**Background**

We are a contractor that clears suspect packages for airports, railways and police forces, and we build our own field equipment. Our teams need a wheeled and tracked bomb disposal robot, driven by radio, so that nobody has to walk up to a device. It works in streets, buildings and trains, and travels in our vans.

**Goals**

- Lift 11 kg at full reach, with the fingertips at least 1.1 m ahead of its foremost wheel or track. Grip packages up to 250 mm wide.
- Drive at 4 km/h on level roads. Climb a 20 degree van ramp with that load carried close in, and stairs of 180 mm rise and 270 mm going.
- Pass an 800 mm doorway as it drives on roads, and a 510 mm train aisle after a changeover by hand, without tools.
- Show the scene from a camera 1.75 m above the ground.
- Carry our disrupter: 2.9 kg, held by a 19.9 mm round tail with an M4 thread in its end and an M5 thread in its underside, 14 mm from that end. A shot kicks with 20 N s, and no more than 1,500 N of that may reach the arm.
- Work for 2 hours on one charge, at 24 V.

**Constraints**

- Mass up to 250 kg. Stowed, up to 1.7 m long and 1.6 m high.
- Every joint that carries a load holds it when power fails.
- Rain and splashed mud are normal.
- Batteries charged on board are ventilated to IEC 62485-2.
- We build 60 a year, for at most 60,000 euros each in parts and labour.
- Our workshop prints, welds, machines, cuts and folds sheet, and assembles electronics. Regular suppliers cast, forge, mould, extrude, cut gears and coat.

---

**Roads, stairs and a 510 mm aisle**

The three ways of travelling pull against each other, so I start there. I aim at 220 kg, or 231 kg with the load.

Tyres of 340 mm at 75 rpm give π × 0.34 × 75 = 80 m/min, or 4.8 km/h. Wheels alone fail on stairs, and at 720 mm they don't enter the aisle. Tracks alone move 0.633 m a turn, which is 2.9 km/h. Geared up to 4 km/h they would keep about 67 N m a side, where the stairs ask 231 × 9.81 × sin 34° × 0.101 / 2 = 64 N m before any loss. So I put removable wheels outside a tracked chassis 455 mm wide. A turned adapter carries each wheel on a pilot and two pins, and one M12 screw with a fixed bar frees it by hand.

The axles are 380 mm apart and the stair noses 325 mm, so the main tracks alone would often rest on a single nose. One long fixed track would bridge them, but its front wheel's centre, 108 mm up, would meet a 180 mm riser head on. I choose a pair of tracked flippers at each end, 364 mm long. Level, they make 1,108 mm of flat track, which always lies on three noses.

The flippers also lift the robot off its wheels for the changeover. That takes 220 × 9.81 / 2 × 0.36 = 390 N m an axle, perhaps 425 with the weight unevenly shared. A 40 N m gearmotor through a 40 to 1 worm at 31 % gives about 490. The worm locks itself, so a hard landing would load its teeth. I therefore squeeze the bronze wheel between two steel cones, which slip at 700 N m. A 35 mm shaft of 42CrMo4 links left and right. Counting only the 25 mm core between its keyways, 16 × 700,000 / (π × 25³) = 228 MPa, against a shear yield of about 430 when quenched and tempered.

Two 800 W gearmotors, 210 mm long, lie side by side across the hull's 264 mm. A chain doubles 48 N m to about 94 at one hub, and the toothed main track turns the other. The ramp asks 231 × 9.81 × sin 20° × 0.17 / 2 = 66 N m a side plus rolling drag. The brakes hold 4 × 20 × 2 = 160.

**Eleven kilograms at arm's length**

The links are 382 and 306 mm, with 770 mm from wrist axis to fingertips. Stretched out, that ends 1.07 m past the flippers, which is short. Two links each 20 mm longer would only just do. A wrist that telescopes by 150 mm reaches 1.22 m, and also moves the gripper in a straight line with one motor. Carried straight ahead, the arm would make the robot 2.4 m long. Folded back over the batteries, it leaves 1.51 m.

At the shoulder the load makes 11 × 9.81 × 1.58 = 171 N m. With my estimate of the arm's own weight it comes to about 400, with 245 at the elbow and 150 at the wrist. A worm case like the flippers' is 179 × 138 × 70 mm, too bulky for arm joints at most 120 mm across. I build strain wave sets into the joint drums instead, each driven by a worm gearmotor with a brake:

- Shoulder: 484 N m peak, 281 mean.
- Elbow: 365 peak, 281 mean.
- Wrist pitch: 203 peak, 140 mean.
- Wrist roll, a bought strain wave gearmotor with a brake, inside the forearm: 229 peak, 140 mean, against the same 150 when the wrist is bent square.

The torso slews on two taper roller bearings. Its axis lies 34 mm behind the shoulder's, so with the arm stretched out on the ramp it needs about 415 × sin 20° = 142 N m, and its worm drive gives 195. The extension pushes 1,000 N, against about 200 N of weight when it points up, or 380 N of friction when level at full stroke, where its guides bear some 1,900 N at 0.2. A package held 125 mm off centre asks 13 N m of the gripper's rotation, which has 25. Each jaw gets 7 × 36 × 0.31 / 2 = 39 N m, so its 130 mm links press with 300 N. Holding 11 kg at a friction of 0.5 takes 108.

**A high view and a hard kick**

A fixed pole for a 1.75 m view would not stow under 1.6 m. Nested square tubes with acetal guides and a 200 N screw actuator raise the camera from 1.38 to 1.98 m; what moves weighs less than 6 kg. Pan and tilt have 3 N m each for a light head.

The disrupter holds 20² / (2 × 2.9) = 69 J after a shot. Clamped rigidly, it would pass the whole kick on as a blow. It slides back 50 mm into its rail against a 70 J damper, at a mean of 1.4 kN.

**Sixty a year for 60,000 euros**

No mould or casting pattern earns its cost at this number. The hull is 5052 sheet, laser-cut, folded and welded. The seats for its bearing carriers are bored after welding, because welding would pull them out of line. The arm's 10 mm plates of 6061 are treated the same way. Heads, gear cases and housings are milled from 6061 plate, with room for cutters in their corners. Hubs, adapters and spindles are turned, with related seats cut in one chucking. Mast and wrist tubes are sawn from stock, 6063 except for the wrist's outer sleeve of 6061, and those that slide are hard anodised. Gaskets are laser-cut.

The price also settles the batteries. Two sealed lead-acid blocks weigh 39 kg, which the mass limit allows, so I don't pay for lithium. Gearmotors, strain wave sets, throated worm wheels, actuators, tracks, tyres, cameras and radio are bought.

**Cables, assembly and service**

Two motor driver boards, a controller and a traction amplifier share a CAN bus on a tray under the batteries. The arm's feed rises through the torso spindle's 24 mm bore to a sealed socket, and from there the harness loops past each joint on the left. Arm, wrist, mast and radio each unplug.

The flipper gear cases are built on the bench and lowered into the open hull. Shafts, tracks and boards follow, then the front deck with the torso, the rear deck, the mast, the batteries, the arm and the wheels. The stowed arm lies over the battery cover, so a charger plugged into the tail can drive it clear when the batteries are flat.

**Against the brief**

- 11 kg at full reach: met for short lifts only. Shoulder and wrist run above their gears' mean torque and below their peak. The front flippers must be on the ground: I estimate 430 N m tipping forward about the front axle, against 330 holding. So before release the controller must limit the arm's reach, ahead and sideways, by flipper angle and a tilt sensor; how far has to be worked out.
- Reach 1.22 m, jaws 300 mm: met.
- Speed 4.8 km/h, ramp 66 of 94 N m: met. Stairs: to be tested.
- Widths 720 and 455 mm: met. Changeover by hand: to be tested, because the flippers lift with 490 N m against an estimated 425.
- Camera at 1.98 m on wheels and 1.92 m on tracks: met.
- Disrupter: the tail fits. The kick is missed: even a damper 90% efficient peaks at 69 / 0.05 / 0.9 = 1,530 N. Before release it needs 60 mm of stroke, for 1,280 N, which is then to be tested.
- Two hours: missed. I expect 600 W × 2 h = 1,200 Wh from a nominal 1,440, and lead gives less when drained fast, here about 1,440 × 0.7 = 1,010. Before release it needs 75 Ah blocks in a taller bay, with the shoulder raised to clear it, for 24 × 75 × 0.7 = 1,260 Wh. That is only 5% over an estimated draw, which must still be measured, and blocks worn to 80% would give 1,010, so larger ones or earlier renewal must be settled too; the 75 Ah blocks' extra 10 kg raises the ramp's 66 N m to 69 and the flippers' 425 to 445.
- 1.51 m long and 1.45 m high stowed: met. Mass: to be weighed, because 220 kg is my aim, or 230 with those blocks.
- Holding without power: met by spring brakes or self-locking screws and worms, except at the jaws. Their worm rises 1.5 / 18 = 0.083 with no brake behind it, too near a friction of 0.1, so before release their motor needs a brake, and their slip ring the circuits for it. The extension's 16 mm screw has 2 mm of lead, so its thread rises 2 / (π × 15) = 0.042, well under a greased thread's friction of about 0.1. With 4 mm it would be twice as fast, but at 4 / (π × 14) = 0.091 close to the limit of locking itself. The full stroke takes 15 s without load and 150 / 6.5 = 23 s at 1,000 N. The screw runs inside the push rod, which is drawn only 16 mm thick itself, so before release the actuator needs a 20 mm rod; its 30 mm tube has room for one. The pan has no brake, but its upright axis carries next to no load.
- Rain and mud: to be tested.
- Ventilation: area and layout are met. 28 × 0.05 × 12 × 8 × 60 / 1,000 = 8.1 cm², and the hoods give 9 in and 9 out. The standard wants inlets and outlets in opposite walls or 2 m between them, so air enters low on the left and leaves high on the right, clear of the raised flippers. On the right the batteries stand only 6 mm behind the cover's wall, too close for the hoods' 9 mm threads and their nuts. The outlets therefore screw into 8 mm collars welded on outside, and end 7 mm from the batteries. The exchange of air is to be tested. The standard also bars sparks within 28.8 × ∛(6 × 8 × 60) = 410 mm of a six-cell block's valves. This is missed: the stop button's contacts lie about 150 mm from a battery's lid, so before release switchgear that near must be moved or ignition protected. For 75 Ah, that distance grows to 441 mm, and the hoods must give 10.1 cm² each way.
- Cost: not costed; parts and hours must be added up against the 60,000 euros before release. Lead batteries, worm drives and mould-free pieces serve it.

Three weak spots remain. On tracks the belly clears the ground by only 23 mm, and whether that passes the trains' sills is still to be asked. With the arm slewed square on tracks, the margin against tipping is thin until the controller limits the reach. And wide-open jaws cannot turn past the disrupter, so while it is fitted the controller must hold the gripper within 60° of upright whenever they are over 110 mm open.

The changes I call for above are not in the model yet: it still has the 1,440 Wh batteries in the lower bay, with the shoulder at its old height and the smaller hoods, its extension has the 16 mm rod, its damper has 50 mm of stroke, its jaws have no brake, its switchgear is unchanged, and it lacks the controller's limits on reach and gripper.

design.py (build123d, millimetres) builds the pieces and their assembly, and ends with product, the parts list, where each made piece names the folder of its shop programs. Its other words: bodies: what moves as one, the first standing still; joins: how the copies of a body hold; joints: a tree, each at 0 in the pose drawn; stops: copies that meet at the end of a range; loops: pins that close a linkage; couples: gears, screws, belts and cables; rolls: how it runs on the floor; order: each copy with the way it comes from, and how far; show: about six seconds of the product at work; along: threaded on before the wire is fixed; yearly: how many are made in a year; spec: the ratings, loads, sizes and flows of such a product; drives: what moves each axis; tools: tool points with their payload; harnesses: wires and cables with their ends, holds and runs, cut to length; tolerances: datums, sizes and fits that matter, by piece. Part 1 of 7:

FILE: design.py
"""Wheeled and tracked bomb disposal robot: hull, two pairs of track flippers, eight-axis arm, camera mast."""

import itertools
import math
from collections import namedtuple
from contextlib import contextmanager
from functools import cache

from build123d import *


X, Y, Z = Vector(1, 0, 0), Vector(0, 1, 0), Vector(0, 0, 1)
ORIGIN = [(0, 0, 0)]
STANDING = (Align.CENTER, Align.CENTER, Align.MIN)
CUT = Mode.SUBTRACT


def polar(radius, degrees):
    return Vector(radius * math.cos(math.radians(degrees)), radius * math.sin(math.radians(degrees)))


def frame(at, axis=Z, across=None):
    """A place whose z points along axis."""
    across = across or (Y if abs(Vector(axis).X) > 0.9 else X)
    return Plane(origin=at, x_dir=across, z_dir=axis).location


def bolt_circle(centre, axis, diameter, count, start=0):
    return [(frame(centre, axis) * Pos(polar(diameter / 2, start + 360 * k / count))).position for k in range(count)]


def grid(xs, ys, zs):
    return [Vector(x, y, z) for x in xs for y in ys for z in zs]


def both(half, middle=0):
    return (middle - half, middle + half)


def shifted(points, by):
    return [Vector(p) + by for p in points]


# ---- Standard parts
PITCH = {3: 0.5, 4: 0.7, 5: 0.8, 6: 1, 8: 1.25, 10: 1.5, 12: 1.75}
CLEAR = {3: 3.4, 4: 4.5, 5: 5.5, 6: 6.6, 8: 9, 10: 11, 12: 13}
CAP_HEAD = {3: (5.5, 2.5), 4: (7, 3), 5: (8.5, 4), 6: (10, 5), 8: (13, 6), 10: (16, 8)}  # head, key
BUTTON_HEAD = {3: (5.7, 2), 4: (7.6, 2.5), 5: (9.5, 3), 6: (10.5, 4), 8: (14, 5), 10: (17.5, 6)}
SUNK_HEAD = 2.24  # head over thread, ISO 10642
LEAD_IN, GRIND_RELIEF = 0.5, 1.6
EDGE_BREAK = 0.3  # brushed onto pieces that are too large to tumble
BEARINGS = {"3003": (17, 35, 14), "6004": (20, 42, 12), "6007": (35, 62, 14), "6803": (17, 26, 5), "6805": (25, 37, 7), "6809": (45, 58, 7), "6811": (55, 72, 9), "6907": (35, 55, 10),
            "30202": (15, 35, 11.75), "30204": (20, 47, 15.25), "32006": (30, 55, 17), "32008": (40, 68, 19)}
# Taper roller bearings: widths of cone and cup, corner radius, roller, count, raceway's and roller's angle, apex, roller from the apex
TAPERS = {"30202": (11, 10, 0.6, 4.7, 14, 13.134, 11.067, -57.987, 65.118), "30204": (14, 12, 1, 6.3, 14, 13.134, 11.067, -77.809, 87.262),
          "32006": (17, 13, 1, 5.9, 19, 15.996, 14.064, -76.837, 87.448), "32008": (19, 14.5, 1, 6.6, 22, 13.856, 12.358, -114.304, 126.157)}
TIGHT, JOURNAL, SEAT, SLIP = 0.02, 0.012, 0.02, 0.03  # m6 dowels, k5 journals, N7 bearing seats, G7 seats of cups that are shimmed
BONDED = 0.03  # f6 journals for the inner rings in the drums, which no anvil reaches
THRUST_BEARING = (8, 16, 5)  # F8-16M
TUBE_PLAY, GUIDE_PLAY, FLOAT = 0.15, 0.25, 0.5  # a side, for what is fixed in a drawn tube, and what slides on one; behind a bearing that takes up a weldment's scatter
CLINCH = {4: (5.4, 7.9), 5: (6.4, 8.7)}  # self-clinching nuts: hole, body
RIVET_NUT_HOLE, RIVET_NUT_HEAD = 6, 0.8
CORD, GROOVE_W, GROOVE_H = 2, 2.8, 1.5  # O-rings are squeezed by a quarter
O_RINGS = {"carrier": 70, "bezel": 70, "column": 98, "traction motor": 48, "rear camera": 48, "breaker": 38, "nose camera": 28, "antenna": 28}  # bores
RUBBER_T, SKIN_T, SQUEEZED = 2, 1, 0.8  # flat gaskets, and the share of their thickness that is left

# ---- Hull
HULL_X, HULL_Y, SIDE_T = 310, 142, 10  # half length, half width, side plates
INNER_Y = HULL_Y - SIDE_T
BELLY_Z, BELLY_T, BELLY_R = 85, 5, 20
DECK_Z, DECK_T = 300, 10
RIM_Z = DECK_Z - DECK_T
BAY = (-180, 158)  # the battery opening between the decks
BAY_X = sum(BAY) / 2
DECK_SCREWS_Y, STEP_GAP = HULL_Y - 4.5, SQUEEZED * RUBBER_T
FRONT_DECK_SCREWS = grid((170, 212, 256, 298), both(DECK_SCREWS_Y), [DECK_Z])
REAR_DECK_SCREWS = grid((-298, -220, -192), both(DECK_SCREWS_Y), [DECK_Z])
DECK_GASKET = (HULL_X - 2, INNER_Y + 2, 6)  # its outer edges, inside the screws, and its width
RIM_FRAME, RIM_FRAME_T, RIM_STOCK = (HULL_X - 10, INNER_Y - 6), 5, 1  # inner edges of the frames that widen the rim; what is milled off it after welding
COVER, COVER_T, COVER_R, FOAM_T, COVER_GAP = (346, 276, 127), 2, 3, 5, 3.3
LATCH_SCREWS_Z, KEEPER_SCREW_Z = (280, 292), 338
BATTERY, BATTERY_Z, BATTERY_Y = (166, 236, 178), 243, -12
TRAY_T, TRAY_R, TRAY_FLANGE, TRAY_SCREW, EAR_PLAY = 3, 3, 26, 17, 0.25
BATTERY_TRAY_L, BOARD_TRAY_L, TRAY_EARS, BOARD_TRAY_Z = 333, 224, 90, 180
BATTERY_TRAY_SCREWS = grid(both(30, BAY_X), [0], [BATTERY_Z - TRAY_SCREW])
BATTERY_TRAY_RESTS = grid(both(30, BAY_X), [0], [BATTERY_Z - TRAY_FLANGE - 2.5])  # screws on whose tips the ears stand
BOARD_TRAY_SCREWS = grid(both(30), [0], [BOARD_TRAY_Z + TRAY_SCREW])
TRAY_TIES = grid([-40], [48], [0])
GUARD_W, GUARD_Z, GUARD_H, GUARD_TIES = 44, 38, 26, (-110, -75, -40, -5, 35)  # over each flipper shaft
GUARD_SCREWS = grid(both(14), [0], [57])
NOSE_CAMERA_Z, BEZEL, BEZEL_T = 208, 100, 10
BEZEL_SCREWS = [p for p in grid((-42, 0, 42), (-42, 0, 42), [BEZEL_T]) if p.X or p.Y]
NOSE_CAMERA_SCREWS = grid(both(22), [0], [0])
BREAKER_PLACE, POWER_UNIT_PLACE = frame((BELLY_T - HULL_X, 84, 190), X, Z), frame((BELLY_T - HULL_X, -5, 170), X)
BREAKER_STUDS, POWER_UNIT_STUDS = grid(both(13), [0], [44]), grid([30], (-32, -2), [44])
SWITCHGEAR_SCREWS = grid([0], both(28), [0])
REAR_CAMERA_AT, REAR_CAMERA_D, REAR_CAMERA_H = Vector(-255, -98, DECK_Z), 68, 70
REAR_CAMERA_SCREWS = grid(both(20), [0], [0])
REAR_CAMERA_WELL, REAR_CAMERA_LEAD = (20, 11), 34  # the way its lead leaves over the gearmotor, in a groove under the deck
STOP_AT, BEACON_AT = Vector(-215, 106, DECK_Z), Vector(195, 80, DECK_Z)
STOP_PLACE, STOP_COLLAR, STOP_PANEL = frame(STOP_AT, Z, Y), 29.5, 4
DECK_SOCKETS, DECK_SOCKET_H = grid([-268], (70, 104), [DECK_Z]), 8  # for mast and radio
CHARGE_AT, KEY_AT, HULL_VENT_AT, PANEL_HOLE = Vector(-HULL_X, 106, 134), Vector(-HULL_X, 38, 262), Vector(-HULL_X, -30, 228), 22.3
VENT_HOLE, HOOD_THREAD, HOOD_BORE = 12.2, 32, 27
COVER_INLETS, COVER_OUTLETS = grid(both(84), [-COVER[1] / 2], [102]), grid(both(84), [COVER[1] / 2], [28])  # from the top: air enters low on the left, charging gas leaves high on the right
HOOD_COLLAR = (42, 8)  # outside and height
POST_D, POST_H, POST_THREAD, FUSE_H = 20, 5, 8, 8  # battery terminals
DRAIN_AT = Vector(-35, HULL_Y, BELLY_Z + BELLY_T + 7)

# ---- Boards
DRIVER_BOARD, CONTROLLER_BOARD, BOARD_T, STANDOFF_H = (160, 76), (160, 58), 1.6, 6
BOARD_Z = BOARD_TRAY_Z + TRAY_T + STANDOFF_H
DRIVER_PLACES = [Pos(x, -42, BOARD_Z) * Rot(0, 0, 90) for x in (71, -71)]  # for the arm; for hull and mast
CONTROLLER_PLACE = Pos(0, -42, BOARD_Z) * Rot(0, 0, 90)
AMPLIFIER, AMPLIFIER_PLACE = (110, 60, 26), Pos(0, 90, BOARD_TRAY_Z + TRAY_T)
AMPLIFIER_SCREWS = grid(both(50), both(25), [3])
AMPLIFIER_SOCKETS = {"CAN": Vector(-44, -20, 10), "Right": Vector(-44, 15, 10), "Left": Vector(44, 15, 10)}
AMPLIFIER_STUDS = {use: grid([x], both(8, y), [AMPLIFIER[2] + 3]) for use, x, y in (("supply", -34, -16), ("Right", -34, 16), ("Left", 34, 16))}
# Headers: the nets by pin; pin 1's place from the board's middle, y mirrored; the header's turn
DRIVER_PLUGS = {"J1": ("+24V +24V CANH CANH GND GND CANL CANL".split(), 73.75, -6.3, 270),
                "J2": ("M1A M1B +5V POS1 GND BRAKE1 +5V POS2 GND M2A M2B M3A M3B +5V POS3 GND FEED1 +5V POS4 GND M4A M4B".split(), 5, -2.75, 0),
                "J3": ("M5A M5B +5V M6A M6B +5V M7A M7B +5V POS5 GND BRAKE2 POS6 GND FEED2 POS7 GND GND".split(), -71, -12, 270)}
CONTROLLER_PLUGS = {"J1": ("+24V STOP CANH GND COIL CANL".split(), 75.5, -4.2, 270),
                    "J2": ("12V_NOSE VIDEO1 12V_REAR VIDEO2 +24V 12V_TOOL GND BEACON GND 12V_BEACON STOP KEYED".split(), -20, -7.5, 270),
                    "J3": ("12V_ARM VIDEO3 ARM_LAMP 12V_SIGHT VIDEO4 5V_MIC MIC GND TOOL_A TOOL_B GND GND GND GND".split(), -37, -9, 270),
                    "J4": ("12V_HEAD VIDEO5 HEAD_LAMP GND ZOOM SPEAKER".split(), -54, -3, 270),
                    "J5": ("12V_RADIO VIDEO TXD RXD GND GND MIC VOICE".split(), -71, -4.5, 270)}


def board_holes(size):
    return grid(both(size[0] / 2 - 4.5), both(size[1] / 2 - 4.5), [0])


# ---- Running gear: x runs outward from an axle; stations (_Y) count from the robot's middle plane
AXLE_X, AXLE_Z, SHAFT_D = 190, 170, 35
SHAFT_FIT, SHAFT_LEAD_IN, KEYWAY_H = SHAFT_D - 0.01, 1, 3.3  # h6; DIN 6885
TYRE_D, TYRE_Y, RIM_D, RIM_DISC_Y, TREAD_BLOCKS = 340, (235, 360), 152, 298, 22
TRACK_TEETH, TRACK_PITCH = 20, 2 * AXLE_X / 12
SPROCKET_R, SPROCKET_T, BELT_T, CLEAT_H, LUG_H = 98, 6, 5, 5, 4
FLIPPER_L, FLIPPER_DROOP, FLIPPER_R = 11.5 * TRACK_PITCH, 9.5, 70
ARM_Y, MAIN_TRACK_Y, FLIPPER_TRACK_Y = (145, 160), (161, 193), (195, 225)
CARRIER_Y, CARRIER_D, CARRIER_FLANGE, CARRIER_FLANGE_Y, CARRIER_RING_Y = 116, 74, 102, (139, 144), 135
CARRIER_SCREWS = bolt_circle((0, 0, CARRIER_FLANGE_Y[1]), Z, 88, 4, 45)
ARM_HUB_D, ARM_FLANGE_D, ARM_FLANGE_Y, ARM_PIN = 50, 100, 154, 8  # the steel hub that is let into each flipper arm
ARM_SCREWS, ARM_PINS = bolt_circle((0, 0, ARM_Y[1]), Z, 80, 4, 45), bolt_circle((0, 0, ARM_Y[1]), Z, 80, 4)
ARM_KEY_Y, WHEEL_KEY_Y, KEY_DEPTH = (132, 160), (76, 112), 5
HUB_Y, HUB_BEARINGS_Y, HUB_FACE_Y, HUB_BARREL, SHAFT_END_Y = 162, (162, 194), 214, 76, 207.5
HUB_SCREWS = bolt_circle((0, 0, HUB_Y), Z, 92, 4)
HUB_CAP_Y, HUB_PILOT, HALF_WIDTH, END_WASHER_T, WHEEL_BOLT_Y = 221, 30, 227.5, 6, 306  # the half width is without wheels
HUB_CAP_SCREWS = bolt_circle((0, 0, HUB_CAP_Y), Z, 82, 4, 45)
DRIVE_PINS = bolt_circle((0, 0, HUB_CAP_Y), Z, 76, 2)
RIM_SCREWS = bolt_circle((0, 0, RIM_DISC_Y), Z, 70, 4, 45)
END_BEARINGS_Y, DISH_Y = (180, 199), 216
ROLLER_D, ROLLER_W, ROLLER_LIP, ROLLERS_X, ROLLER_DROP = 44, 24, 2, (130, 186), 71.8
ROLLER_STUDS, STUD_D, STUD_JOURNAL = {"Jockey": (29, 40), "Hull": (40, 50), "Flipper": (55, 70)}, 28, BEARINGS["3003"][2]  # lengths of stud and bolt
JOCKEY_X, JOCKEY_T, JOCKEY_SCREWS, JOCKEY_TRAVEL = 68, 12, (30, 49), {"chain": 16, "track": 50}  # the slides that tension chain and main track
TIE_ROD_AT, TIE_ROD_D = (218, -74), 16
TENSIONER_L, TENSIONER_W, TENSIONER_T, TENSIONER_SCREW = 160, 38, 10, 70
CHAIN_PITCH, CHAIN_ROLLER, CHAIN_LINKS, PINION_TEETH, CHAIN_WHEEL_TEETH = 12.7, 8.51, 46, 15, 30  # ISO 606 08B-1
CHAIN_CENTRES, CHAIN_SLOPE, CHAIN_Y, CHAIN_WHEEL_T = 146.1, 14, 177.5, 7
CHAIN_WHEEL_D, CHAIN_PLATE, PINION_HUB = 126, 11.6, (45, 28)
TRACTION_AT = -polar(CHAIN_CENTRES, CHAIN_SLOPE)
TRACTION_D, TRACTION_L, TRACTION_PILOT = 86, 210, 45
TRACTION_SCREWS = bolt_circle((0, 0, 0), Z, 66, 4, 45)

# ---- Worm sets: module, teeth, worm's pitch diameter
FLIPPER_GEARS, TORSO_GEARS, JAW_GEARS = (3, 40, 36), (3, 26, 28), (1.5, 36, 18)
BACKLASH, WORM_THREAD = 0.1, 8  # in modules; the thread by its half length
FLIPPER_FACE, TORSO_FACE = 30, 24
# Overload clutches: a disc spring squeezes each bronze wheel between two keyed cones. Greased, at a friction of 0.1, they slip at 700 and 290 N m
CONE_ANGLE, CONE_GAP, FLIPPER_WAIST, TORSO_WAIST = 12, 0.5, 86, 54
DiscSpring = namedtuple("DiscSpring", "outside bore t free fitted")
FLIPPER_SPRING, TORSO_SPRING = DiscSpring(100, 51, 4, 7, 5.35), DiscSpring(80, 41, 3, 5.3, 3.6)  # DIN 2093; 16.5 and 10.5 kN as fitted
LOCKNUTS = {30: (45, 7), 40: (58, 9), 50: (70, 11)}  # outside, height


def lead_angle(gears):
    return math.degrees(math.asin(gears[0] / gears[2]))


def wheel_radius(gears):
    return gears[0] * gears[1] / 2 / math.cos(math.radians(lead_angle(gears)))


def worm_lead(gears):
    return round(2 * math.pi * wheel_radius(gears) / gears[1], 3)


def centres(gears):
    return round(wheel_radius(gears) + gears[2] / 2, 1)


CASE_X, CASE_Y, CASE_Z, WORM_Y = (-69, 110), 62, 69, 93  # flipper gear case
CASE_SCREWS = [*grid([-56], [INNER_Y], both(56)), *grid([100], [INNER_Y], both(44))]
CASE_PINS, CASE_PIN, GREASE_AT = [Vector(-61, INNER_Y, -41), Vector(100, INNER_Y, 24)], 8, Vector(centres(FLIPPER_GEARS), HULL_Y, 0)
FLIPPER_WORM_HALF, TORSO_WORM_HALF = 48, 38  # between the worm's bearings
END_COVERS = {"30204": (37, 5), "30202": (28, 4)}  # bore and width; through this bore an anvil backs the far cone while the worm is pressed in
GEARBOX, GEARBOX_H, GEARBOX_GRIP, GEARMOTOR_REACH = 52, 44, 36, 108
GEARMOTOR_SOCKET, SHIM_T = Vector(68, 0, 2), 0.5
GEARMOTOR_SCREWS = grid(both(20), both(20), [0])
FLIPPER_GEARBOX, FLIPPER_MOTOR_SCREWS = (62, 49), grid(both(24), both(24), [0])
FLIPPER_CONE_L, CLUTCH_THREAD, CLUTCH_SPRING_Y, CLUTCH_THREAD_L = 9, 50, 99, 15
CLUTCH_WAIST_Y, CLUTCH_BACK_Y = WORM_Y - FLIPPER_FACE / 2 + FLIPPER_CONE_L, WORM_Y - FLIPPER_FACE / 2 - CONE_GAP
CLUTCH_PINS = bolt_circle((0, 0, CLUTCH_BACK_Y), Z, 68, 3, 30)
ENCODER_RING, READ_HEAD_AT, READ_HEAD_L = (50, 86, 2), Vector(34, CASE_Y, 17), 12.5  # they read the flippers' angle beyond the clutch
QUILL_D, QUILL_FLAT = 12, 4.5

# ---- Torso: heights from the deck
TORSO_X, COLUMN_D, COLUMN_H, COLUMN_BASE = 238, 97, 90, (122, 110, 33)
COLUMN_SCREWS = grid(both(48), both(42), [-DECK_T])
COLUMN_PILOT, TORSO_BEARINGS_Z, TORSO_WORM_Z, SPINDLE_TOP, SPINDLE_BORE = 96, (0, 63), -37, 102, 24
TORSO_CASE_X, TORSO_CASE_Y, TORSO_CASE_Z = (-78, 52), 54, -73
TORSO_CASE_SCREWS = [*grid([-27], both(47), [TORSO_CASE_Z]), *grid([46], both(26), [TORSO_CASE_Z])]
TORSO_CASE_PINS = grid([-69], both(20), [0])  # they take the slewing torque
TORSO_KEY_Z, TORSO_CONE_FLANGE, TORSO_THREAD_Z = both(14, TORSO_WORM_Z), 4, (-68, -55)
TORSO_CONES_Z = both(TORSO_FACE / 2 + CONE_GAP + TORSO_CONE_FLANGE, TORSO_WORM_Z)
TORSO_SWING, STOP_PIN_R, STOP_PIN, STOP_GROOVE, STOP_DRAIN = 90, 42.5, 6, 7, 4
HEAD_SCREWS = grid(both(29), both(21), [0])

# ---- Arm: each link has its origin on its first axis, and y across
SHOULDER_AT, ELBOW_AT = Vector(272, 0, 487), Vector(-367, 0, 105)  # the elbow from the shoulder
FOREARM_L, FOREARM_RISE, WRIST_DIP, GRIPPER_ROLL = 306, 52, 9, 80
DRUM_Y, FORK_Y, PLATE_T, ADAPTER_T, ADAPTER_D, ADAPTER_FLANGE = 36.9, 38, 10, 14, 92, 7  # the forks are as wide as gear and bearings need
CHEEK_Y = FORK_Y + PLATE_T
SHOULDER_DRUM, WRIST_DRUM = 120, 100
ELBOW_DRUM = 116  # the smallest that takes its gear
# Strain wave cup sets, sizes 32 and 25: circular spline, flexspline and its boss; each screw by thread and length; the drum's bearing and the gearmotor's pilot
StrainWave = namedtuple("StrainWave", "ring ring_t ring_circle ring_screw length cup room boss boss_t bore boss_circle boss_screw bearing pilot")
LARGE_GEAR = StrainWave(110, 14, 100, (5, 60), 42, 82, 86, 52, 3.2, 26, 40, (8, 45), "6811", 24)
SMALL_GEAR = StrainWave(85, 10, 75, (4, 50), 34, 62.5, 66, 40, 3, 20, 30, (6, 40), "6809", 42)
CUP_Z, DRUM_WALL_Z, RING_SCREW_Z, QUILL_Z = 23.5, 25, 29.5, -12  # from the drum's middle toward its motor
CLAMP_RING_T, WAVE_SEAT, PIVOT_Y, MAGNET_Y = 18, 4, 27, 25
TRUNNION_PILOT, TRUNNION_T, TORQUE_PIN, ENCODER_H, ENCODER_L = 40, 6, 8, 8, 24
ADAPTER_HOLES = bolt_circle((0, 0, 0), Z, 74, 12)
ADAPTER_PINS, ADAPTER_SCREWS = ADAPTER_HOLES[::3], ADAPTER_HOLES[1::3] + ADAPTER_HOLES[2::3]
TRUNNION_SCREWS = bolt_circle((0, 0, 0), Z, 52, 4, 45)
UPPER_ARM_H, FOREARM_H, WEB_T = 78, 76, 4  # the forearm is as high as the roll's gear needs
UPPER_WEBS, FOREARM_WEBS = ((-280, -64), (-390, -64)), ((141, 250), (193, 250))  # top, bottom
SIDE_COVER_X, SIDE_COVER_H = (-322, -122), 23
SIDE_COVER_SCREWS, SIDE_COVER_BAND = grid((-310, -134), [-CHEEK_Y], both(32)), 3
MICROPHONE_AT = Vector(-150, -CHEEK_Y - 13, 38)
DUCT_X, DUCT_T, DUCT_Z, DUCT_WAY = (-290, -150), 26, (4, 54), 30
DUCT_SCREWS = grid((-275, -165), [CHEEK_Y], [11])
ELBOW_PLUG = ELBOW_AT + Vector(-GEARMOTOR_SOCKET.X, 0, 0).rotate(Axis.Y, -FOREARM_RISE)
LEAD_HOLES = {1: [(-100, 0), (-403, 45)], -1: [(-GEARMOTOR_SOCKET.X, 0), (ELBOW_PLUG.X, ELBOW_PLUG.Z)]}  # left, right: the motor leads cross the upper arm
LEAD_HOLE, FOREARM_LEAD_X = 14, 232
ARM_SOCKET, ARM_SOCKET_THREAD, ARM_SOCKET_BARREL = Vector(TORSO_X - SHOULDER_AT.X, DRUM_Y, -67), (25, 12), (22, 3, 12)
ARM_PLUG_H, ARM_PLUG_BEND, ARM_PLUG_LEAN, ARM_PLUG_TAIL = 33, 22, 25, 30  # it passes the battery cover at full slew, and lets the cable out above it
NECK_X, ROLL_X, ROLL_BEARINGS_X, FORK_PLAY = 73, (81, 141), (89, 112), 0.05
ROLL_Z, ROLL_BELLY = -9, (33, -45)  # the roll's axis; half width and underside of its housing's belly, inside the rest
ROLL_GROOVE, ROLL_GROOVE_END = (30, 5), 194  # half height and depth: in the forearm's plates, for the gear and the housing's tongues
ROLL_SPLINE, ROLL_SPLINE_L = (6, 18, 22, 5), 48  # ISO 14: splines, minor and major diameter, width
ROLL_FLANGE_SCREWS = bolt_circle((0, 0, 0), Z, 50, 6, 30)
ROLL_HOUSING_SCREWS = grid((90, 106, 122), [0], both(22))
ROLL_GEAR_L, ROLL_MOTOR, ROLL_SOCKET = 46, (48, 66), Vector(FOREARM_LEAD_X, FORK_Y - 4, ROLL_Z)
ROLL_MOTOR_SCREWS = bolt_circle((ROLL_X[1], 0, ROLL_Z), X, SMALL_GEAR.ring_circle, 4, 45)
ROLL_MOTOR_PINS = bolt_circle((ROLL_X[1], 0, ROLL_Z), X, SMALL_GEAR.ring_circle, 2)
REST_X, REST_H, REST_GRIP = (85, 205), 17, 12.4
REST_SCREWS = grid((109, 199), [0], [-FOREARM_H / 2])
FOREARM_DRAIN = 150

# ---- Wrist
SLIDE_Z, SLEEVE, SLEEVE_X, SLIDE, SLIDE_X, TUBE_WALL, EXTENSION = -12, 70, (56, 399), 56, (160, 408), 3, 150
SLEEVE_WALL, PLUG_X, PISTON_PIN, COLLAR_SCREWS = 5, 100, 5, both(14)
SLEEVE_LEAD, SLEEVE_LEAD_HOLE = Vector(122, 0, SLIDE_Z - SLEEVE / 2), 8
SLEEVE_SCREWS = {1: [(64, -34), (64, 9), (85, 9)], -1: [(85, -34), (64, 9), (85, 9)]}  # left, right: x, z
EXTENDER_AT, EXTENDER_MOUNT = (63, 28), (56, 92, 35, 82, -42, 16)
EXTENDER_SCREWS, EXTENDER_SOCKET = grid([75.5], (54, 72), [EXTENDER_MOUNT[5]]), (EXTENDER_MOUNT[1], 52, 60)
EXTENDER_PINS = grid((64, 85), [SLEEVE / 2], [SLIDE_Z])  # they take the actuator's thrust
FLANGE_T, ROTATOR_X, ROTATOR_BEARINGS_X = 8, (416, 446), (419, 439)
ROTATOR_SCREWS = grid([0], both(30), both(30))
BULKHEAD_X, CUP_X, PALM_X, ROTATE_MOTOR_L = (296, 308), 340, 453, 104
SPINDLE_TAIL, SLIP_ROTOR, JAW_LEAD_R = 24, 38, 15.3
BULKHEAD_SCREWS = grid([sum(BULKHEAD_X) / 2], [0], both(SLIDE / 2))
ROTATE_MOTOR_SCREWS = bolt_circle((0, 0, 0), Z, 34, 4, 45)
SLIP_RING_SCREWS, BULKHEAD_BUSH = [Vector(19.5, 19.5, 0), Vector(-19.5, -19.5, 0)], Vector(19.5, -19.5, 0)
JUNCTION_X, JUNCTION_H, SLEEVE_GRIP = (92, 197), 39, 25.5  # an M4 x 30 ends inside the sleeve's wall
JUNCTION_SCREWS = grid((106, 190), both(25), [SLIDE_Z - SLEEVE / 2])
TOOL_Y, RAIL_Z, BARREL_Z, RAIL_D, RAIL_X, BARREL_D, SIGHT_X = -120, -17, 14, 26, (58, 304), 24, (325, 365)
TOOL_KNOB_AT, RAIL_COLLAR = Vector(72, TOOL_Y, -42), (32, 6)
RECOIL, RAIL_BORE, TOOL_GUIDE_L, DAMPER_L = 50, 20, 60, 94  # the tool slides back into the rail against a damper
TOOL_TAIL_X = RAIL_X[1] - TOOL_GUIDE_L
DAMPER_X, TOOL_SCREW_AT, TOOL_SOCKET = TOOL_TAIL_X - RECOIL - DAMPER_L, Vector(TOOL_TAIL_X + 14, 0, RAIL_Z - 8), Vector(270, 13, BARREL_Z)
ARM_CAMERA_AT, ARM_CAMERA, ARM_CAMERA_DIP = Vector(382, 0, 110), (82, 64, 80), 12
ARM_CAMERA_SOCKET = (-ARM_CAMERA[0] / 2 - 8, 0, -11)
CAMERA_POST_SCREWS = grid(both(11, ARM_CAMERA_AT.X), both(14), [SLIDE_Z + SLEEVE / 2])

# ---- Gripper: y across the jaws
PALM_T, PALM_GAP, PALM_WALL, PALM_NOSE, PALM_TIP = 40, 30, 466, 524, 588
PALM_SCREWS = grid([PALM_X], both(27), both(12))
JAW_MOTOR_SCREWS = grid([0], both(14), [0])
JAW_THRUST_X, JAW_PIN_X, JAW_PIN = (PALM_X + 2, PALM_NOSE - 1), 473, 3  # the faces that take the worm's thrust; its cross pin
JAW_WORM_BEVEL = 3.5  # 45 degrees at both ends, so that the thread runs out blunt
JAW_PIVOT, GUIDE_OFFSET = Vector(500, centres(JAW_GEARS), 0), Vector(-19, 28, 0)
LINK_L, LINK_W, LINK_T, LINK_Z, LINK_SHUT, JAW_SWING = 130, 16, 6, 8.8, -10, 89
DRIVE_LINK_PIN, GUIDE_LINK_PIN, PIVOT_D = 17, 65, 8
TANG_T, FINGER_T, PAD_X, PAD_T, PAD_Y = 17.2, 28, (92, 140), 2, -11.3

# ---- Mast, head and radio
MAST_X, MAST_TUBES, MAST_WALL, MAST_TOPS, MAST_FOOT_Z, LIFT = -227, (50, 45, 34), 2, (870, 1046, 1237), 310, 600
MAST_SLIDE_Z, MAST_PLATE, MAST_PLATE_T = 330, 86, 6
STRUT_WALL = 3
MAST_FOOT_SCREWS = grid(both(40, -8), both(40), [0])
SADDLE_Z, LIFTER_Y, LIFTER_SCREWS_Z = (425, 505), -55, (1148, 1168)
RADIO_X, RADIO_Z, RADIO_BOX, RADIO_PLATE_T = -323, 530, (230, 200, 104), 10
BRACKET_Z, STRUT_X, STRUT_D, STRUT_TOP = (440, 494), -279, 16, 850
BRACKET_SCREWS = grid([0], both(33.5), (452, 482))
SPEAKER_SCREWS = grid([MAST_X], [42], (433, 497))
RADIO_SCREWS = grid([RADIO_X - RADIO_PLATE_T], both(70), (505, 545))
RADIO_COVER_SCREWS = grid([RADIO_X - RADIO_PLATE_T / 2], [0], both(80, RADIO_Z))
RADIO_GLAND, RADIO_SOCKET, SPEAKER_SOCKET, LIFTER_SOCKET = Vector(RADIO_X, 78, 450), (-365, 25, 497), (-15, 68, SADDLE_Z[0] + 14), Vector(-60, 20, 1194)
AERIALS = grid([-378], both(60), [RADIO_Z + RADIO_BOX[0] / 2])
AERIAL_BASE, AERIAL_D, AERIAL_L = (46, 18), 50, 540
PAN_BOX, PAN_H, PAN_BEARINGS_Z, PAN_FLANGE_Z, PAN_LOOK = 50, 80, (56, 73), (81, 86), -90
PAN_SCREWS = grid(both(20.5), both(20.5), [0])
PAN_MOTOR_SCREWS = grid(both(9), [0], [0])
PAN_FLANGE_SCREWS = grid(both(14), both(11.5), [0])
PAN_WIRE_WAY = Vector(-8.5, 0, 0)
TILT_BOX, TILT_Z = (44, 36, 174), 146
TILT_BUSH = Vector(-TILT_BOX[0] / 2, 0, 108)
TILT_MOTOR_SCREWS = grid(both(11), [-TILT_BOX[1] / 2], [TILT_Z - 14])
TILT_COVER_SCREWS = grid([0], [TILT_BOX[1] / 2], (90, 170.5))
HEAD_CAMERA, CAMERA_CHIN = (-43, 42, -68, -20, 112, 162), (22, 15)
CAMERA_AXIS = Vector(0, -46, 136)
CAMERA_RIM, TILT_RIM = HEAD_CAMERA[0] + SQUEEZED * SKIN_T, TILT_BOX[1] / 2 - SQUEEZED * SKIN_T  # under the covers' gaskets
CAMERA_BACK_SCREWS = grid([HEAD_CAMERA[0]], (-63.5, -24.5), (116.5, 157.5))


# ---- Cable clips: the piece that each is screwed to, its screw, the face's normal, the way the cable runs, its bore
Clip = namedtuple("Clip", "piece screw normal along bore")
CLIPS = {"shoulder clip": Clip("Left upper arm plate", Vector(-66, CHEEK_Y, 18), Y, -X, 10), "elbow clip": Clip("Left upper arm plate", Vector(-312, CHEEK_Y, 18), Y, -X, 9),
         "roll clip": Clip("Left forearm plate", Vector(165, CHEEK_Y, 12), Y, -X, 9), "wrist clip": Clip("Left forearm plate", Vector(252, CHEEK_Y, 14), Y, -X, 8),
         "sleeve clip": Clip("Wrist sleeve", Vector(130, SLEEVE / 2, -14), Y, X, 8), "camera clip": Clip("Wrist sleeve", Vector(280, SLEEVE / 2, -14), Y, -X, 6),
         "mast clip": Clip("Mast slide", Vector(5, MAST_TUBES[2] / 2 + RIVET_NUT_HEAD, 1100), Y, -Z, 6)}


# ======== Features that many pieces share; each works on the part being built ========

def block(x0, x1, y0, y1, z0, z1, radius=0, along=Axis.Z, mode=Mode.ADD):
    """A box between limits, with the edges along one axis rounded."""
    with BuildPart(mode=Mode.PRIVATE) as box:
        with Locations(((x0 + x1) / 2, (y0 + y1) / 2, (z0 + z1) / 2)):
            Box(abs(x1 - x0), abs(y1 - y0), abs(z1 - z0))
        if radius:
            fillet(box.edges().filter_by(along), radius)
    add(box.part, mode=mode)


def boss(points, way, d, length, mode=Mode.ADD):
    with Locations(*[frame(p, way) for p in points]):
        Cylinder(d / 2, length, align=STANDING, mode=mode)


def drill(points, way, d, depth):
    boss(points, way, d, depth, CUT)


def countersink(points, way, d, hole):
    with Locations(*[frame(p, way) for p in points]):
        Cone(d / 2, hole / 2, (d - hole) / 2, align=STANDING, mode=CUT)


def seat(points, way, d, depth):
    """A fitting bore with its lead-in."""
    drill(points, way, d, depth)
    countersink(points, way, d + 2 * LEAD_IN, d)


def tap(points, way, m, depth):
    """A blind thread, with the tap drill's run-out under it."""
    drill(points, way, m - PITCH[m], depth + 2 * PITCH[m])
    drill(points, way, m, depth)


def sunk_holes(points, way, m, depth):
    drill(points, way, CLEAR[m], depth)
    countersink(points, way, SUNK_HEAD * m, CLEAR[m])


def bored_holes(points, way, m, depth, head_depth):
    drill(points, way, CLEAR[m], depth)
    drill(points, way, CAP_HEAD[m][0] + 1, head_depth)


def ring_groove(at, way, seal):
    """An O-ring's groove in a face."""
    inner = O_RINGS[seal] + CORD - GROOVE_W
    add(frame(at, way) * make_ring(inner, inner + 2 * GROOVE_W, GROOVE_H), mode=CUT)


SOCKETS = {"M5": (5, 5), "M8": (8, 7), "push-pull": (7, 10)}


def socket(kind, at, out):
    """A bought unit's sealed socket."""
    drill([at], -out, *SOCKETS[kind])


def half_section(*corners):
    """Half the section of a round piece: (diameter, z), or (diameter, z, chamfer)."""
    points, plain = [], [Vector(c[0] / 2, c[1]) for c in corners]
    for k, corner in enumerate(corners):
        neighbours = (plain[k - 1], plain[(k + 1) % len(plain)])
        points += [plain[k] + (n - plain[k]).normalized() * corner[2] for n in neighbours] if len(corner) > 2 else [plain[k]]
    with BuildSketch(Plane.XZ, mode=Mode.PRIVATE) as sketch:
        with BuildLine():
            Polyline(*points, close=True)
        make_face()
    return sketch.sketch


def outline(plane, *corners):
    """A polygon of (x, y), or (x, y, corner radius)."""
    plain, bends = [Vector(*c[:2]) for c in corners], []
    for k, corner in enumerate(corners):
        a, b = ((n - plain[k]).normalized() for n in (plain[k - 1], plain[(k + 1) % len(plain)]))
        radius, half = (corner[2] if len(corner) > 2 else 0), math.radians(a.get_angle(b)) / 2
        bends.append((plain[k] + a * radius / math.tan(half), plain[k] + (a + b).normalized() * (radius / math.sin(half) - radius), plain[k] + b * radius / math.tan(half)))
    return closed(plane, bends)


def wrapped(plane, *circles):
    """The outline that a band takes anticlockwise round circles (x, y, radius); a negative radius is a hollow."""
    normals, bends = [], []
    for a, b in zip(circles, circles[1:] + circles[:1]):
        span = Vector(b[0] - a[0], b[1] - a[1])
        normals.append(math.degrees(math.atan2(span.Y, span.X) - math.acos((a[2] - b[2]) / span.length)))
    for k, (x, y, radius) in enumerate(circles):
        sweep_angle = (normals[k] - normals[k - 1]) % 360 - 360 * (radius < 0)
        bends.append([Vector(x, y) + polar(radius, normals[k - 1] + sweep_angle * share) for share in (0, 0.5, 1)])
    return closed(plane, bends)


def closed(plane, bends):
    with BuildSketch(plane, mode=Mode.PRIVATE) as sketch:
        with BuildLine():
            for k, (start, middle, end) in enumerate(bends):
                Line(bends[k - 1][2], start)
                if (end - start).length > 1e-6:
                    ThreePointArc(start, middle, end)
        make_face()
    return sketch.sketch


def side(y):
    """The side view's plane (x, z) at y."""
    return Plane.XZ.offset(-y)


def slot(plane, a, b, width):
    return wrapped(plane, (*a, width / 2), (*b, width / 2))


def channel(plane, width, height, t, r):
    """The section of a sheet bent to a U, standing on its back."""
    w = width / 2
    return outline(plane, (-w, height), (-w, 0, r + t), (w, 0, r + t), (w, height), (w - t, height), (w - t, t, r), (t - w, t, r), (t - w, height))


def d_section(plane, d, flat):
    with BuildSketch(plane, mode=Mode.PRIVATE) as sketch:
        Circle(d / 2)
        with Locations((flat + d / 2, 0)):
            Rectangle(d, d, mode=CUT)
    return sketch.sketch


def spline_corners(play=0, relief=0):
    """The corners of the wrist roll's straight-sided spline; play comes off its flanks, relief off both radii."""
    count, minor, major, width = ROLL_SPLINE
    half = (width - play) / 2
    root, tip = (d / 2 - relief for d in (minor, major))
    flank = [Vector(math.sqrt(r * r - half * half), half) for r in (tip, root)]
    one = [Vector(p.X, -p.Y) for p in flank[::-1]] + [X * tip] + flank + [polar(root, 180 / count)]
    return [p.rotate(Axis.Z, 360 * (k + 0.5) / count) for k in range(count) for p in one]


def spline(z0, z1, mode=Mode.ADD, **fit):
    extrude(outline(Plane.XY.offset(z0), *[(p.X, p.Y) for p in spline_corners(**fit)]), z1 - z0, Z, mode=mode)


@cache
def throated_wheel(gears, width):
    """A right-handed worm wheel about z = 0, with a tooth on +x at mid face. Its teeth wrap round the worm, and bear on it along lines."""
    module, teeth, d = gears
    radius, apart, lead, slope = wheel_radius(gears), centres(gears), worm_lead(gears), math.tan(math.radians(20))

    def flank(r, z, way):
        """The farthest that the worm's thread reaches round the wheel at this radius and height."""
        reaches = []
        for angle in range(-50, 51):
            at = polar(r, angle / 2)
            thread = lead * math.atan2(z, apart - at.X) / math.tau + way * (lead / 4 + BACKLASH * module / 2 - (math.hypot(z, apart - at.X) - d / 2) * slope)
            reaches.append(way * (angle / 2 + math.degrees((thread - at.Y) / radius)))
        return polar(r, way * max(reaches))

    with BuildPart(mode=Mode.PRIVATE) as gap:
        for z in (k * (width + 0.2) / 6 for k in range(-3, 4)):
            root = apart - math.sqrt((d / 2 + 1.2 * module) ** 2 - z * z)
            up, down = ([flank(root + 0.65 * module * k, z, way) for k in range(5)] for way in (-1, 1))
            with BuildSketch(Plane.XY.offset(z)):
                with BuildLine():
                    Spline(*up)
                    Line(up[-1], down[-1])
                    Spline(*down[::-1])
                    Line(down[0], up[0])
                make_face()
        loft()
    with BuildPart(mode=Mode.PRIVATE) as wheel:
        Cylinder(radius + 1.5 * module, width)
        Torus(apart, apart - radius - module, mode=CUT)
        with PolarLocations(0, teeth, 180 / teeth):
            add(gap.part, mode=CUT)
    return wheel.part


def worm_groove(gears, half_length):
    """A right-handed thread of one start about z, with a gap on +x at z = 0."""
    module, _, d = gears
    lead, slope = worm_lead(gears), math.tan(math.radians(20))
    root, over = d / 2 - 1.25 * module, d / 2 + 1.1 * module
    corners = [(r, way * (lead / 4 + (r - d / 2) * slope)) for r, way in ((root, -1), (over, -1), (over, 1), (root, 1))]
    turn = Solid.sweep(outline(Plane.XZ, *corners).face(), Wire([Edge.make_helix(lead, lead, d / 2)]), is_frenet=True)
    turns = math.ceil(half_length / lead + 0.5)
    for k in range(-turns, turns):
        add(Pos(0, 0, (k + 0.1) * lead) * Rot(0, 0, 36) * turn, mode=CUT)


def chain_radius(teeth):
    return CHAIN_PITCH / 2 / math.sin(math.pi / teeth)


def chain_gaps(plane, teeth, tips):
    """The tooth gaps of an ISO 606 sprocket, with a roller's seat on +x."""
    seat_r, flank_r, span = 0.505 * CHAIN_ROLLER, 0.12 * CHAIN_ROLLER * (teeth + 2), 70 - 45 / teeth
    roller, out = Vector(chain_radius(teeth), 0), tips / 2 + 0.3
    start, centre = (roller + polar(r, 180 - span) for r in (seat_r, seat_r + flank_r))
    tip = polar(out, math.degrees(math.atan2(centre.Y, centre.X) - math.acos((centre.length ** 2 + out ** 2 - flank_r ** 2) / (2 * centre.length * out))))
    flank = [start, centre + (start + tip - 2 * centre).normalized() * flank_r, tip]
    other = [Vector(p.X, -p.Y) for p in flank[::-1]]
    with BuildSketch(mode=Mode.PRIVATE) as gap:
        with BuildLine():
            for arc in (other, (other[-1], roller - X * seat_r, start), flank):
                ThreePointArc(*arc)
            Polyline(tip, (out + 1, tip.Y), (out + 1, -tip.Y), other[0])
        make_face()
    with BuildSketch(plane, mode=Mode.PRIVATE) as sketch:
        with PolarLocations(0, teeth):
            add(gap.sketch)
    return sketch.sketch


def track_notches(z0, z1):
    notch = wrapped(Plane.XY, (SPROCKET_R + 1, 0, 5.5), (SPROCKET_R + 6, 0, 5.5))
    with BuildSketch(Plane.XY.offset(z0), mode=Mode.PRIVATE) as sketch:
        with PolarLocations(0, TRACK_TEETH):
            add(notch)
    extrude(sketch.sketch, z1 - z0, Z, mode=CUT)


# ======== Standard parts ========

def hex_socket(top, key, depth):
    with BuildSketch(Plane.XY.offset(top), mode=Mode.PRIVATE) as sketch:
        RegularPolygon(key / 2, 6, major_radius=False)
    extrude(sketch.sketch, depth, -Z, mode=CUT)


def hexagon(z0, z1, flats):
    with BuildSketch(Plane.XY.offset(z0), mode=Mode.PRIVATE) as sketch:
        RegularPolygon(flats / 2, 6, major_radius=False)
    extrude(sketch.sketch, z1 - z0, Z)


@cache
def make_cap_screw(m, length):
    head, key = CAP_HEAD[m]
    with BuildPart() as screw:
        revolve(half_section((0, -length), (m, -length, m / 10), (m, 0), (head, 0), (head, m, m / 10), (0, m)))
        hex_socket(m, key, m / 2)
    return screw.part


@cache
def make_sunk_screw(m, length):
    with BuildPart() as screw:
        revolve(half_section((0, -length), (m, -length, m / 10), (m, m * (1 - SUNK_HEAD) / 2), (SUNK_HEAD * m, 0), (0, 0)))
        hex_socket(0, BUTTON_HEAD[m][1], 0.44 * m)
    return screw.part


@cache
def make_button_screw(m, length):
    head, key = BUTTON_HEAD[m]
    with BuildPart() as screw:
        revolve(half_section((0, -length), (m, -length, m / 10), (m, 0), (head, 0), (head, 0.1 * m), (0.82 * head, 0.35 * m), (0.5 * head, 0.55 * m), (0, 0.55 * m)))
        hex_socket(0.55 * m, key, 0.33 * m)
    return screw.part


@cache
def make_set_screw(m, length):
    with BuildPart() as screw:
        revolve(half_section((0, -length), (m, -length, m / 8), (m, 0), (0, 0)))
        hex_socket(0, m / 2, m / 2)
    return screw.part


@cache
def make_tommy_screw(m, length):
    with BuildPart() as screw:
        revolve(half_section((0, -length), (m, -length, m / 20), (m, 0), (2 * m, 0), (2 * m, 3), (20, 3), (20, 30, 3), (0, 30)))
        add(frame((0, -45, 20), Y) * make_dowel(10, 90))
    return screw.part


@cache
def make_screw_plug():
    return make_set_screw(12, SIDE_T)


@cache
def make_flange_bolt(m, length):
    flats, height, flange = {8: (13, 8.1, 18), 10: (15, 9.2, 22.3)}[m]
    with BuildPart() as bolt:
        revolve(half_section((0, -length), (m, -length, m / 20), (m, 0), (flange, 0), (flange, 1.5), (flats - 1, 3.5), (0, 3.5)))
        hexagon(1, height, flats)
    return bolt.part


@cache
def make_clinch_nut(m):
    hole, body = CLINCH[m]
    with BuildPart() as nut:
        revolve(half_section((m, -0.9), (hole, -0.9), (hole, 0), (body, 0), (body, 2), (m, 2)))
    return nut.part


@cache
def make_o_ring(bore):
    with BuildPart() as ring:
        Torus((bore + CORD) / 2, CORD / 2)
    return ring.part


@cache
def make_shoulder_screw(d, length):
    m, head, height, thread = 6, 13, 5.5, 11
    with BuildPart() as screw:
        revolve(half_section((0, -length - thread), (m, -length - thread, 0.6), (m, -length), (d - 0.04, -length), (d - 0.04, 0), (head, 0), (head, height, 1.5), (0, height)))
        hex_socket(height, d / 2, height / 2)
    return screw.part


@cache
def make_pivot_nut():
    with BuildPart() as nut:
        hexagon(0, 5.2, 10)
        boss(ORIGIN, Z, 9.4, 7)
        drill(ORIGIN, Z, 6, 7)
    return nut.part


def make_rivet_nut():
    with BuildPart() as nut:
        revolve(half_section((4, -10), (RIVET_NUT_HOLE + 0.08, -10, LEAD_IN), (RIVET_NUT_HOLE + 0.08, 0), (9, 0), (9, RIVET_NUT_HEAD), (4, RIVET_NUT_HEAD)))
    return nut.part


@cache
def make_dowel(d, length):
    with BuildPart() as pin:
        revolve(half_section((0, 0), (d, 0, d / 12), (d, length, d / 12), (0, length)))
    return pin.part


@cache
def make_torque_pin():
    with BuildPart() as pin:
        add(make_dowel(TORQUE_PIN, 20))
        drill(ORIGIN, Z, 5, 8)  # for the puller
    return pin.part


@cache
def make_key(width, height, length):
    with BuildPart() as key:
        block(0, height, *both(width / 2), 0, length)
    return key.part


@cache
def make_ring(bore, outside, width):
    with BuildPart() as ring:
        revolve(half_section((bore, 0), (outside, 0), (outside, width), (bore, width)))
    return ring.part


def make_shim(bore, outside):
    return make_ring(bore, outside - 0.1, SHIM_T)


@cache
def make_inner_ring(number):
    bore, outside, width = BEARINGS[number]
    race = bore + 0.32 * (outside - bore)
    with BuildPart() as ring:
        revolve(half_section((bore, 0, 0.3), (race, 0), (race, width), (bore, width, 0.3)))
    return ring.part


@cache
def make_outer_ring(number):
    """The outer ring with the rolling elements and seals, which stand back from its faces."""
    bore, outside, width = BEARINGS[number]
    race, land = bore + 0.32 * (outside - bore) + 0.06, outside - 0.28 * (outside - bore)
    with BuildPart() as ring:
        revolve(half_section((race, 0.5), (land, 0.5), (land, 0), (outside, 0, 0.3), (outside, width, 0.3), (land, width), (land, width - 0.5), (race, width - 0.5)))
    return ring.part


@cache
def make_thrust_washer():
    return make_ring(THRUST_BEARING[0], THRUST_BEARING[1] - 0.2, 1.5)


@cache
def make_thrust_race():
    """The standing washer of a thrust bearing, with its balls and cage."""
    bore, outside, height = THRUST_BEARING
    return make_ring(bore + 0.2, outside, height - 1.52)


@cache
def make_cup(number):
    _, width, corner, _, _, angle, _, apex, _ = TAPERS[number]
    slope = math.tan(math.radians(angle))
    with BuildPart() as ring:
        Cylinder(BEARINGS[number][1] / 2, width, align=STANDING)
        fillet(ring.edges().filter_by(GeomType.CIRCLE).sort_by(Axis.Z)[0], corner)
        Cone(0.04 - apex * slope, 0.04 + (width - apex) * slope, width, align=STANDING, mode=CUT)
    return ring.part

@cache
def make_cone(number):
    """A taper roller bearing's inner ring with its rollers and cage."""
    (bore, outside, back), (width, _, corner, roller, count, angle, lean, apex, reach) = BEARINGS[number], TAPERS[number]
    half, long = math.radians(angle - lean), 0.68 * width
    low, high = back - 0.87 * width, back - 0.19 * width
    d_low, d_high = (2 * (z - apex) * math.tan(math.radians(lean) - half) + 0.1 for z in (low, high))
    cage, flare = (bore + outside) / 4 + 0.2 * roller, 0.41 * width * math.tan(math.radians(lean))
    with BuildPart() as ring:
        with Locations((0, 0, (low + high) / 2)):
            Cone(cage - flare, cage + flare, 0.82 * width)
            Cone(cage - flare - 0.12 * roller, cage + flare - 0.12 * roller, 0.82 * width, mode=CUT)
        with Locations(*[Rot(0, 0, 360 * k / count) * Pos(0, 0, apex) * Rot(0, lean, 0) * Pos(0, 0, reach) for k in range(count)]):
            Cone((reach - long / 2) * math.tan(half), (reach + long / 2) * math.tan(half), long)
        revolve(half_section((bore, back - width), (d_low + 0.24 * roller, back - width), (d_low + 0.24 * roller, low), (d_low, low), (d_high, high), (d_high + 0.7 * roller, high),
                             (d_high + 0.7 * roller, back), (bore, back)))
        fillet(ring.edges().filter_by(GeomType.CIRCLE).group_by(Axis.Z)[-1].sort_by(SortBy.RADIUS)[0], corner)
    return ring.part


@cache
def make_shaft_seal(bore, outside, width):
    with BuildPart() as seal:
        revolve(half_section((outside, 0), (outside, width), (bore + 2, width), (bore, 3), (bore, 2), (bore + 4, 1), (bore + 6, width - 2), (outside - 4, width - 2), (outside - 4, 0)))
    return seal.part


@cache
def make_end_cover(outside, width):
    """A rubber-covered steel cup, its floor on z = 0."""
    skin = outside + 0.2
    with BuildPart() as cover:
        revolve(half_section((0, 0), (skin, 0, 0.3), (skin, -width, LEAD_IN), (outside - 3, -width), (outside - 3, -1.5), (0, -1.5)))
    return cover.part


@cache
def make_locknut(m):
    outside, height = LOCKNUTS[m]
    with BuildPart() as nut:
        revolve(half_section((m, 0), (outside - 8, 0), (outside, 2), (outside, height), (m, height)))
        with PolarLocations(outside / 2, 4):
            Box(4, 5, 3 * height, mode=CUT)
    return nut.part


@cache
def make_disc_spring(size):
    """Drawn as fitted, its outer edge on z = 0."""
    with BuildPart() as spring:
        revolve(half_section((size.outside - 2, 0), (size.outside, 0), (size.outside, size.t), (size.bore + 2, size.fitted), (size.bore, size.fitted), (size.bore, size.fitted - size.t)))
    return spring.part


CIRCLIPS = {20: (19, 1.2, 4, 2.6, 2, 3.6), 25: (23.9, 1.2, 4.4, 3, 2, 4.2), 45: (42.5, 1.75, 6.7, 4.7, 2.5, 5.6)}  # DIN 471: groove, thickness, lug, width, plier holes, gap


@cache
def make_circlip(d):
    groove, t, lug, width, hole, gap = CIRCLIPS[d]
    inner, across = groove / 2, gap / 2 + hole
    with BuildPart() as clip:
        with BuildSketch() as flat:
            with Locations((0, 0.2 * width)):
                Circle(inner + 0.8 * width)
            with Locations(*grid(both(across), [-0.6 * inner], [0])):
                Rectangle(2 * hole, inner + lug, align=(Align.CENTER, Align.MAX))
            Circle(inner + lug, mode=Mode.INTERSECT)
            Circle(inner, mode=CUT)
            Rectangle(gap, inner + 2 * lug, align=(Align.CENTER, Align.MAX), mode=CUT)
            fillet(flat.vertices(), 0.15 * width)
            with Locations(*grid(both(across), [-math.sqrt((inner + lug - hole) ** 2 - across ** 2)], [0])):
                Circle(hole / 2, mode=CUT)
        extrude(amount=t)
    return clip.part


GLANDS = {12: (15, 20, 6), 20: (24, 26, 11)}  # spanner, height, cable


@cache
def make_gland(m):
    flats, height, cable = GLANDS[m]
    with BuildPart() as gland:
        revolve(half_section((0, -8), (m, -8), (m, 0), (flats - 1, 0), (flats - 1, height, 3), (0, height)))
        hexagon(0, 5, flats)
        hexagon(10, height - 5, flats)
        drill([(0, 0, -8)], Z, cable, height + 8)
    return gland.part


@cache
def make_cable_clip(d):
    """A lined P-clip: its screw on z, the cable along x."""
    with BuildPart() as clip:
        block(-6, 6, -6, clip_reach(d).Y, 0, 1.5)
        boss([clip_reach(d) - X * 6], X, d + 3, 12)
        drill([clip_reach(d) - X * 6], X, d, 12)
        drill(ORIGIN, Z, CLEAR[4], 1.5)
    return clip.part


def clip_reach(d):
    return Vector(0, d / 2 + 7, d / 2 + 1.6)


@cache
def make_cable_bush():
    with BuildPart() as bush:
        revolve(half_section((4, -3), (8.1, -3, LEAD_IN), (8.1, 0), (10.5, 0), (10.5, 2, 1), (4, 2)))
    return bush.part


@cache
def make_grommet(hole, wall):
    with BuildPart() as grommet:
        revolve(half_section((hole - 2.5, -wall), (hole + 0.1, -wall, LEAD_IN), (hole + 0.1, 0), (hole + 3, 0), (hole + 3, 1.2, LEAD_IN), (hole - 2.5, 1.2, LEAD_IN)))
    return grommet.part


@cache
def make_standoff():
    with BuildPart() as post:
        hexagon(0, STANDOFF_H, 5.5)
        boss(ORIGIN, -Z, 3, 4)
        drill([(0, 0, STANDOFF_H)], -Z, 3, 5)
    return post.part


def gearmotor(section, height, motor_d, pilot, pilot_h, screws=GEARMOTOR_SCREWS, m=5):
    """A right-angle gearmotor: hollow output on z, motor along x."""
    neck = GEARBOX / 2 - 2
    with BuildPart() as case:
        extrude(outline(Plane.XY, *section), height, Z)
        chamfer(case.edges().group_by(Axis.Z)[-1], 3)
        add(frame((neck, 0, height / 2), X) * motor_can(motor_d, GEARMOTOR_REACH - neck))
        boss(ORIGIN, -Z, pilot - 0.08, pilot_h)
        drill([(0, 0, -pilot_h)], Z, pilot - 7, pilot_h)
        drill(ORIGIN, Z, QUILL_D + 2, 34)
        drill([(0, 0, 2)], Z, 20.1, 30)
        bored_holes(shifted(screws, Z * height), -Z, m, height, height - GEARBOX_GRIP)
    return case.part


def square(size, radius):
    return [(x * size / 2, y * size / 2, radius) for x, y in ((-1, -1), (1, -1), (1, 1), (-1, 1))]


@cache
def motor_can(d, length):
    with BuildPart(mode=Mode.PRIVATE) as can:
        revolve(half_section((0, 0), (d, 0), (d, length - 15), (d - 1, length - 14.5), (d, length - 14), (d, length, 2), (0, length)))
    return can.part


def pitch_gearmotor(gear):
    half = GEARBOX / 2
    with BuildPart() as case:
        add(gearmotor([(-half, -half, 6), (half, -half, 6), (half + 8, 0, 20), (half, half, 6), (0, half + 9, 10), (-half, half, 6)], GEARBOX_H, 40, gear.pilot, 4))
        socket("push-pull", GEARMOTOR_SOCKET, -Z)
    return case.part


@cache
def make_joint_gearmotor():
    return pitch_gearmotor(LARGE_GEAR)


def make_wrist_gearmotor():
    return pitch_gearmotor(SMALL_GEAR)


def make_torso_gearmotor():
    return gearmotor(square(GEARBOX, 6), GEARBOX_H, 43, BEARINGS["30202"][1], TORSO_CASE_Y - TORSO_WORM_HALF - BEARINGS["30202"][2] - SHIM_T)


@cache
def make_flipper_gearmotor():
    (size, height), (_, cup, cup_width) = FLIPPER_GEARBOX, BEARINGS["30204"]
    return gearmotor(square(size, 6), height, 48, cup, CASE_Z - FLIPPER_WORM_HALF - cup_width - SHIM_T, FLIPPER_MOTOR_SCREWS, 6)


@cache
def make_gearmotor_output():
    with BuildPart() as sleeve:
        boss([(0, 0, 2.05)], Z, 20, 29.9)
        extrude(d_section(Plane.XY, QUILL_D, QUILL_FLAT + 0.02), 34, Z, mode=CUT)
    return sleeve.part
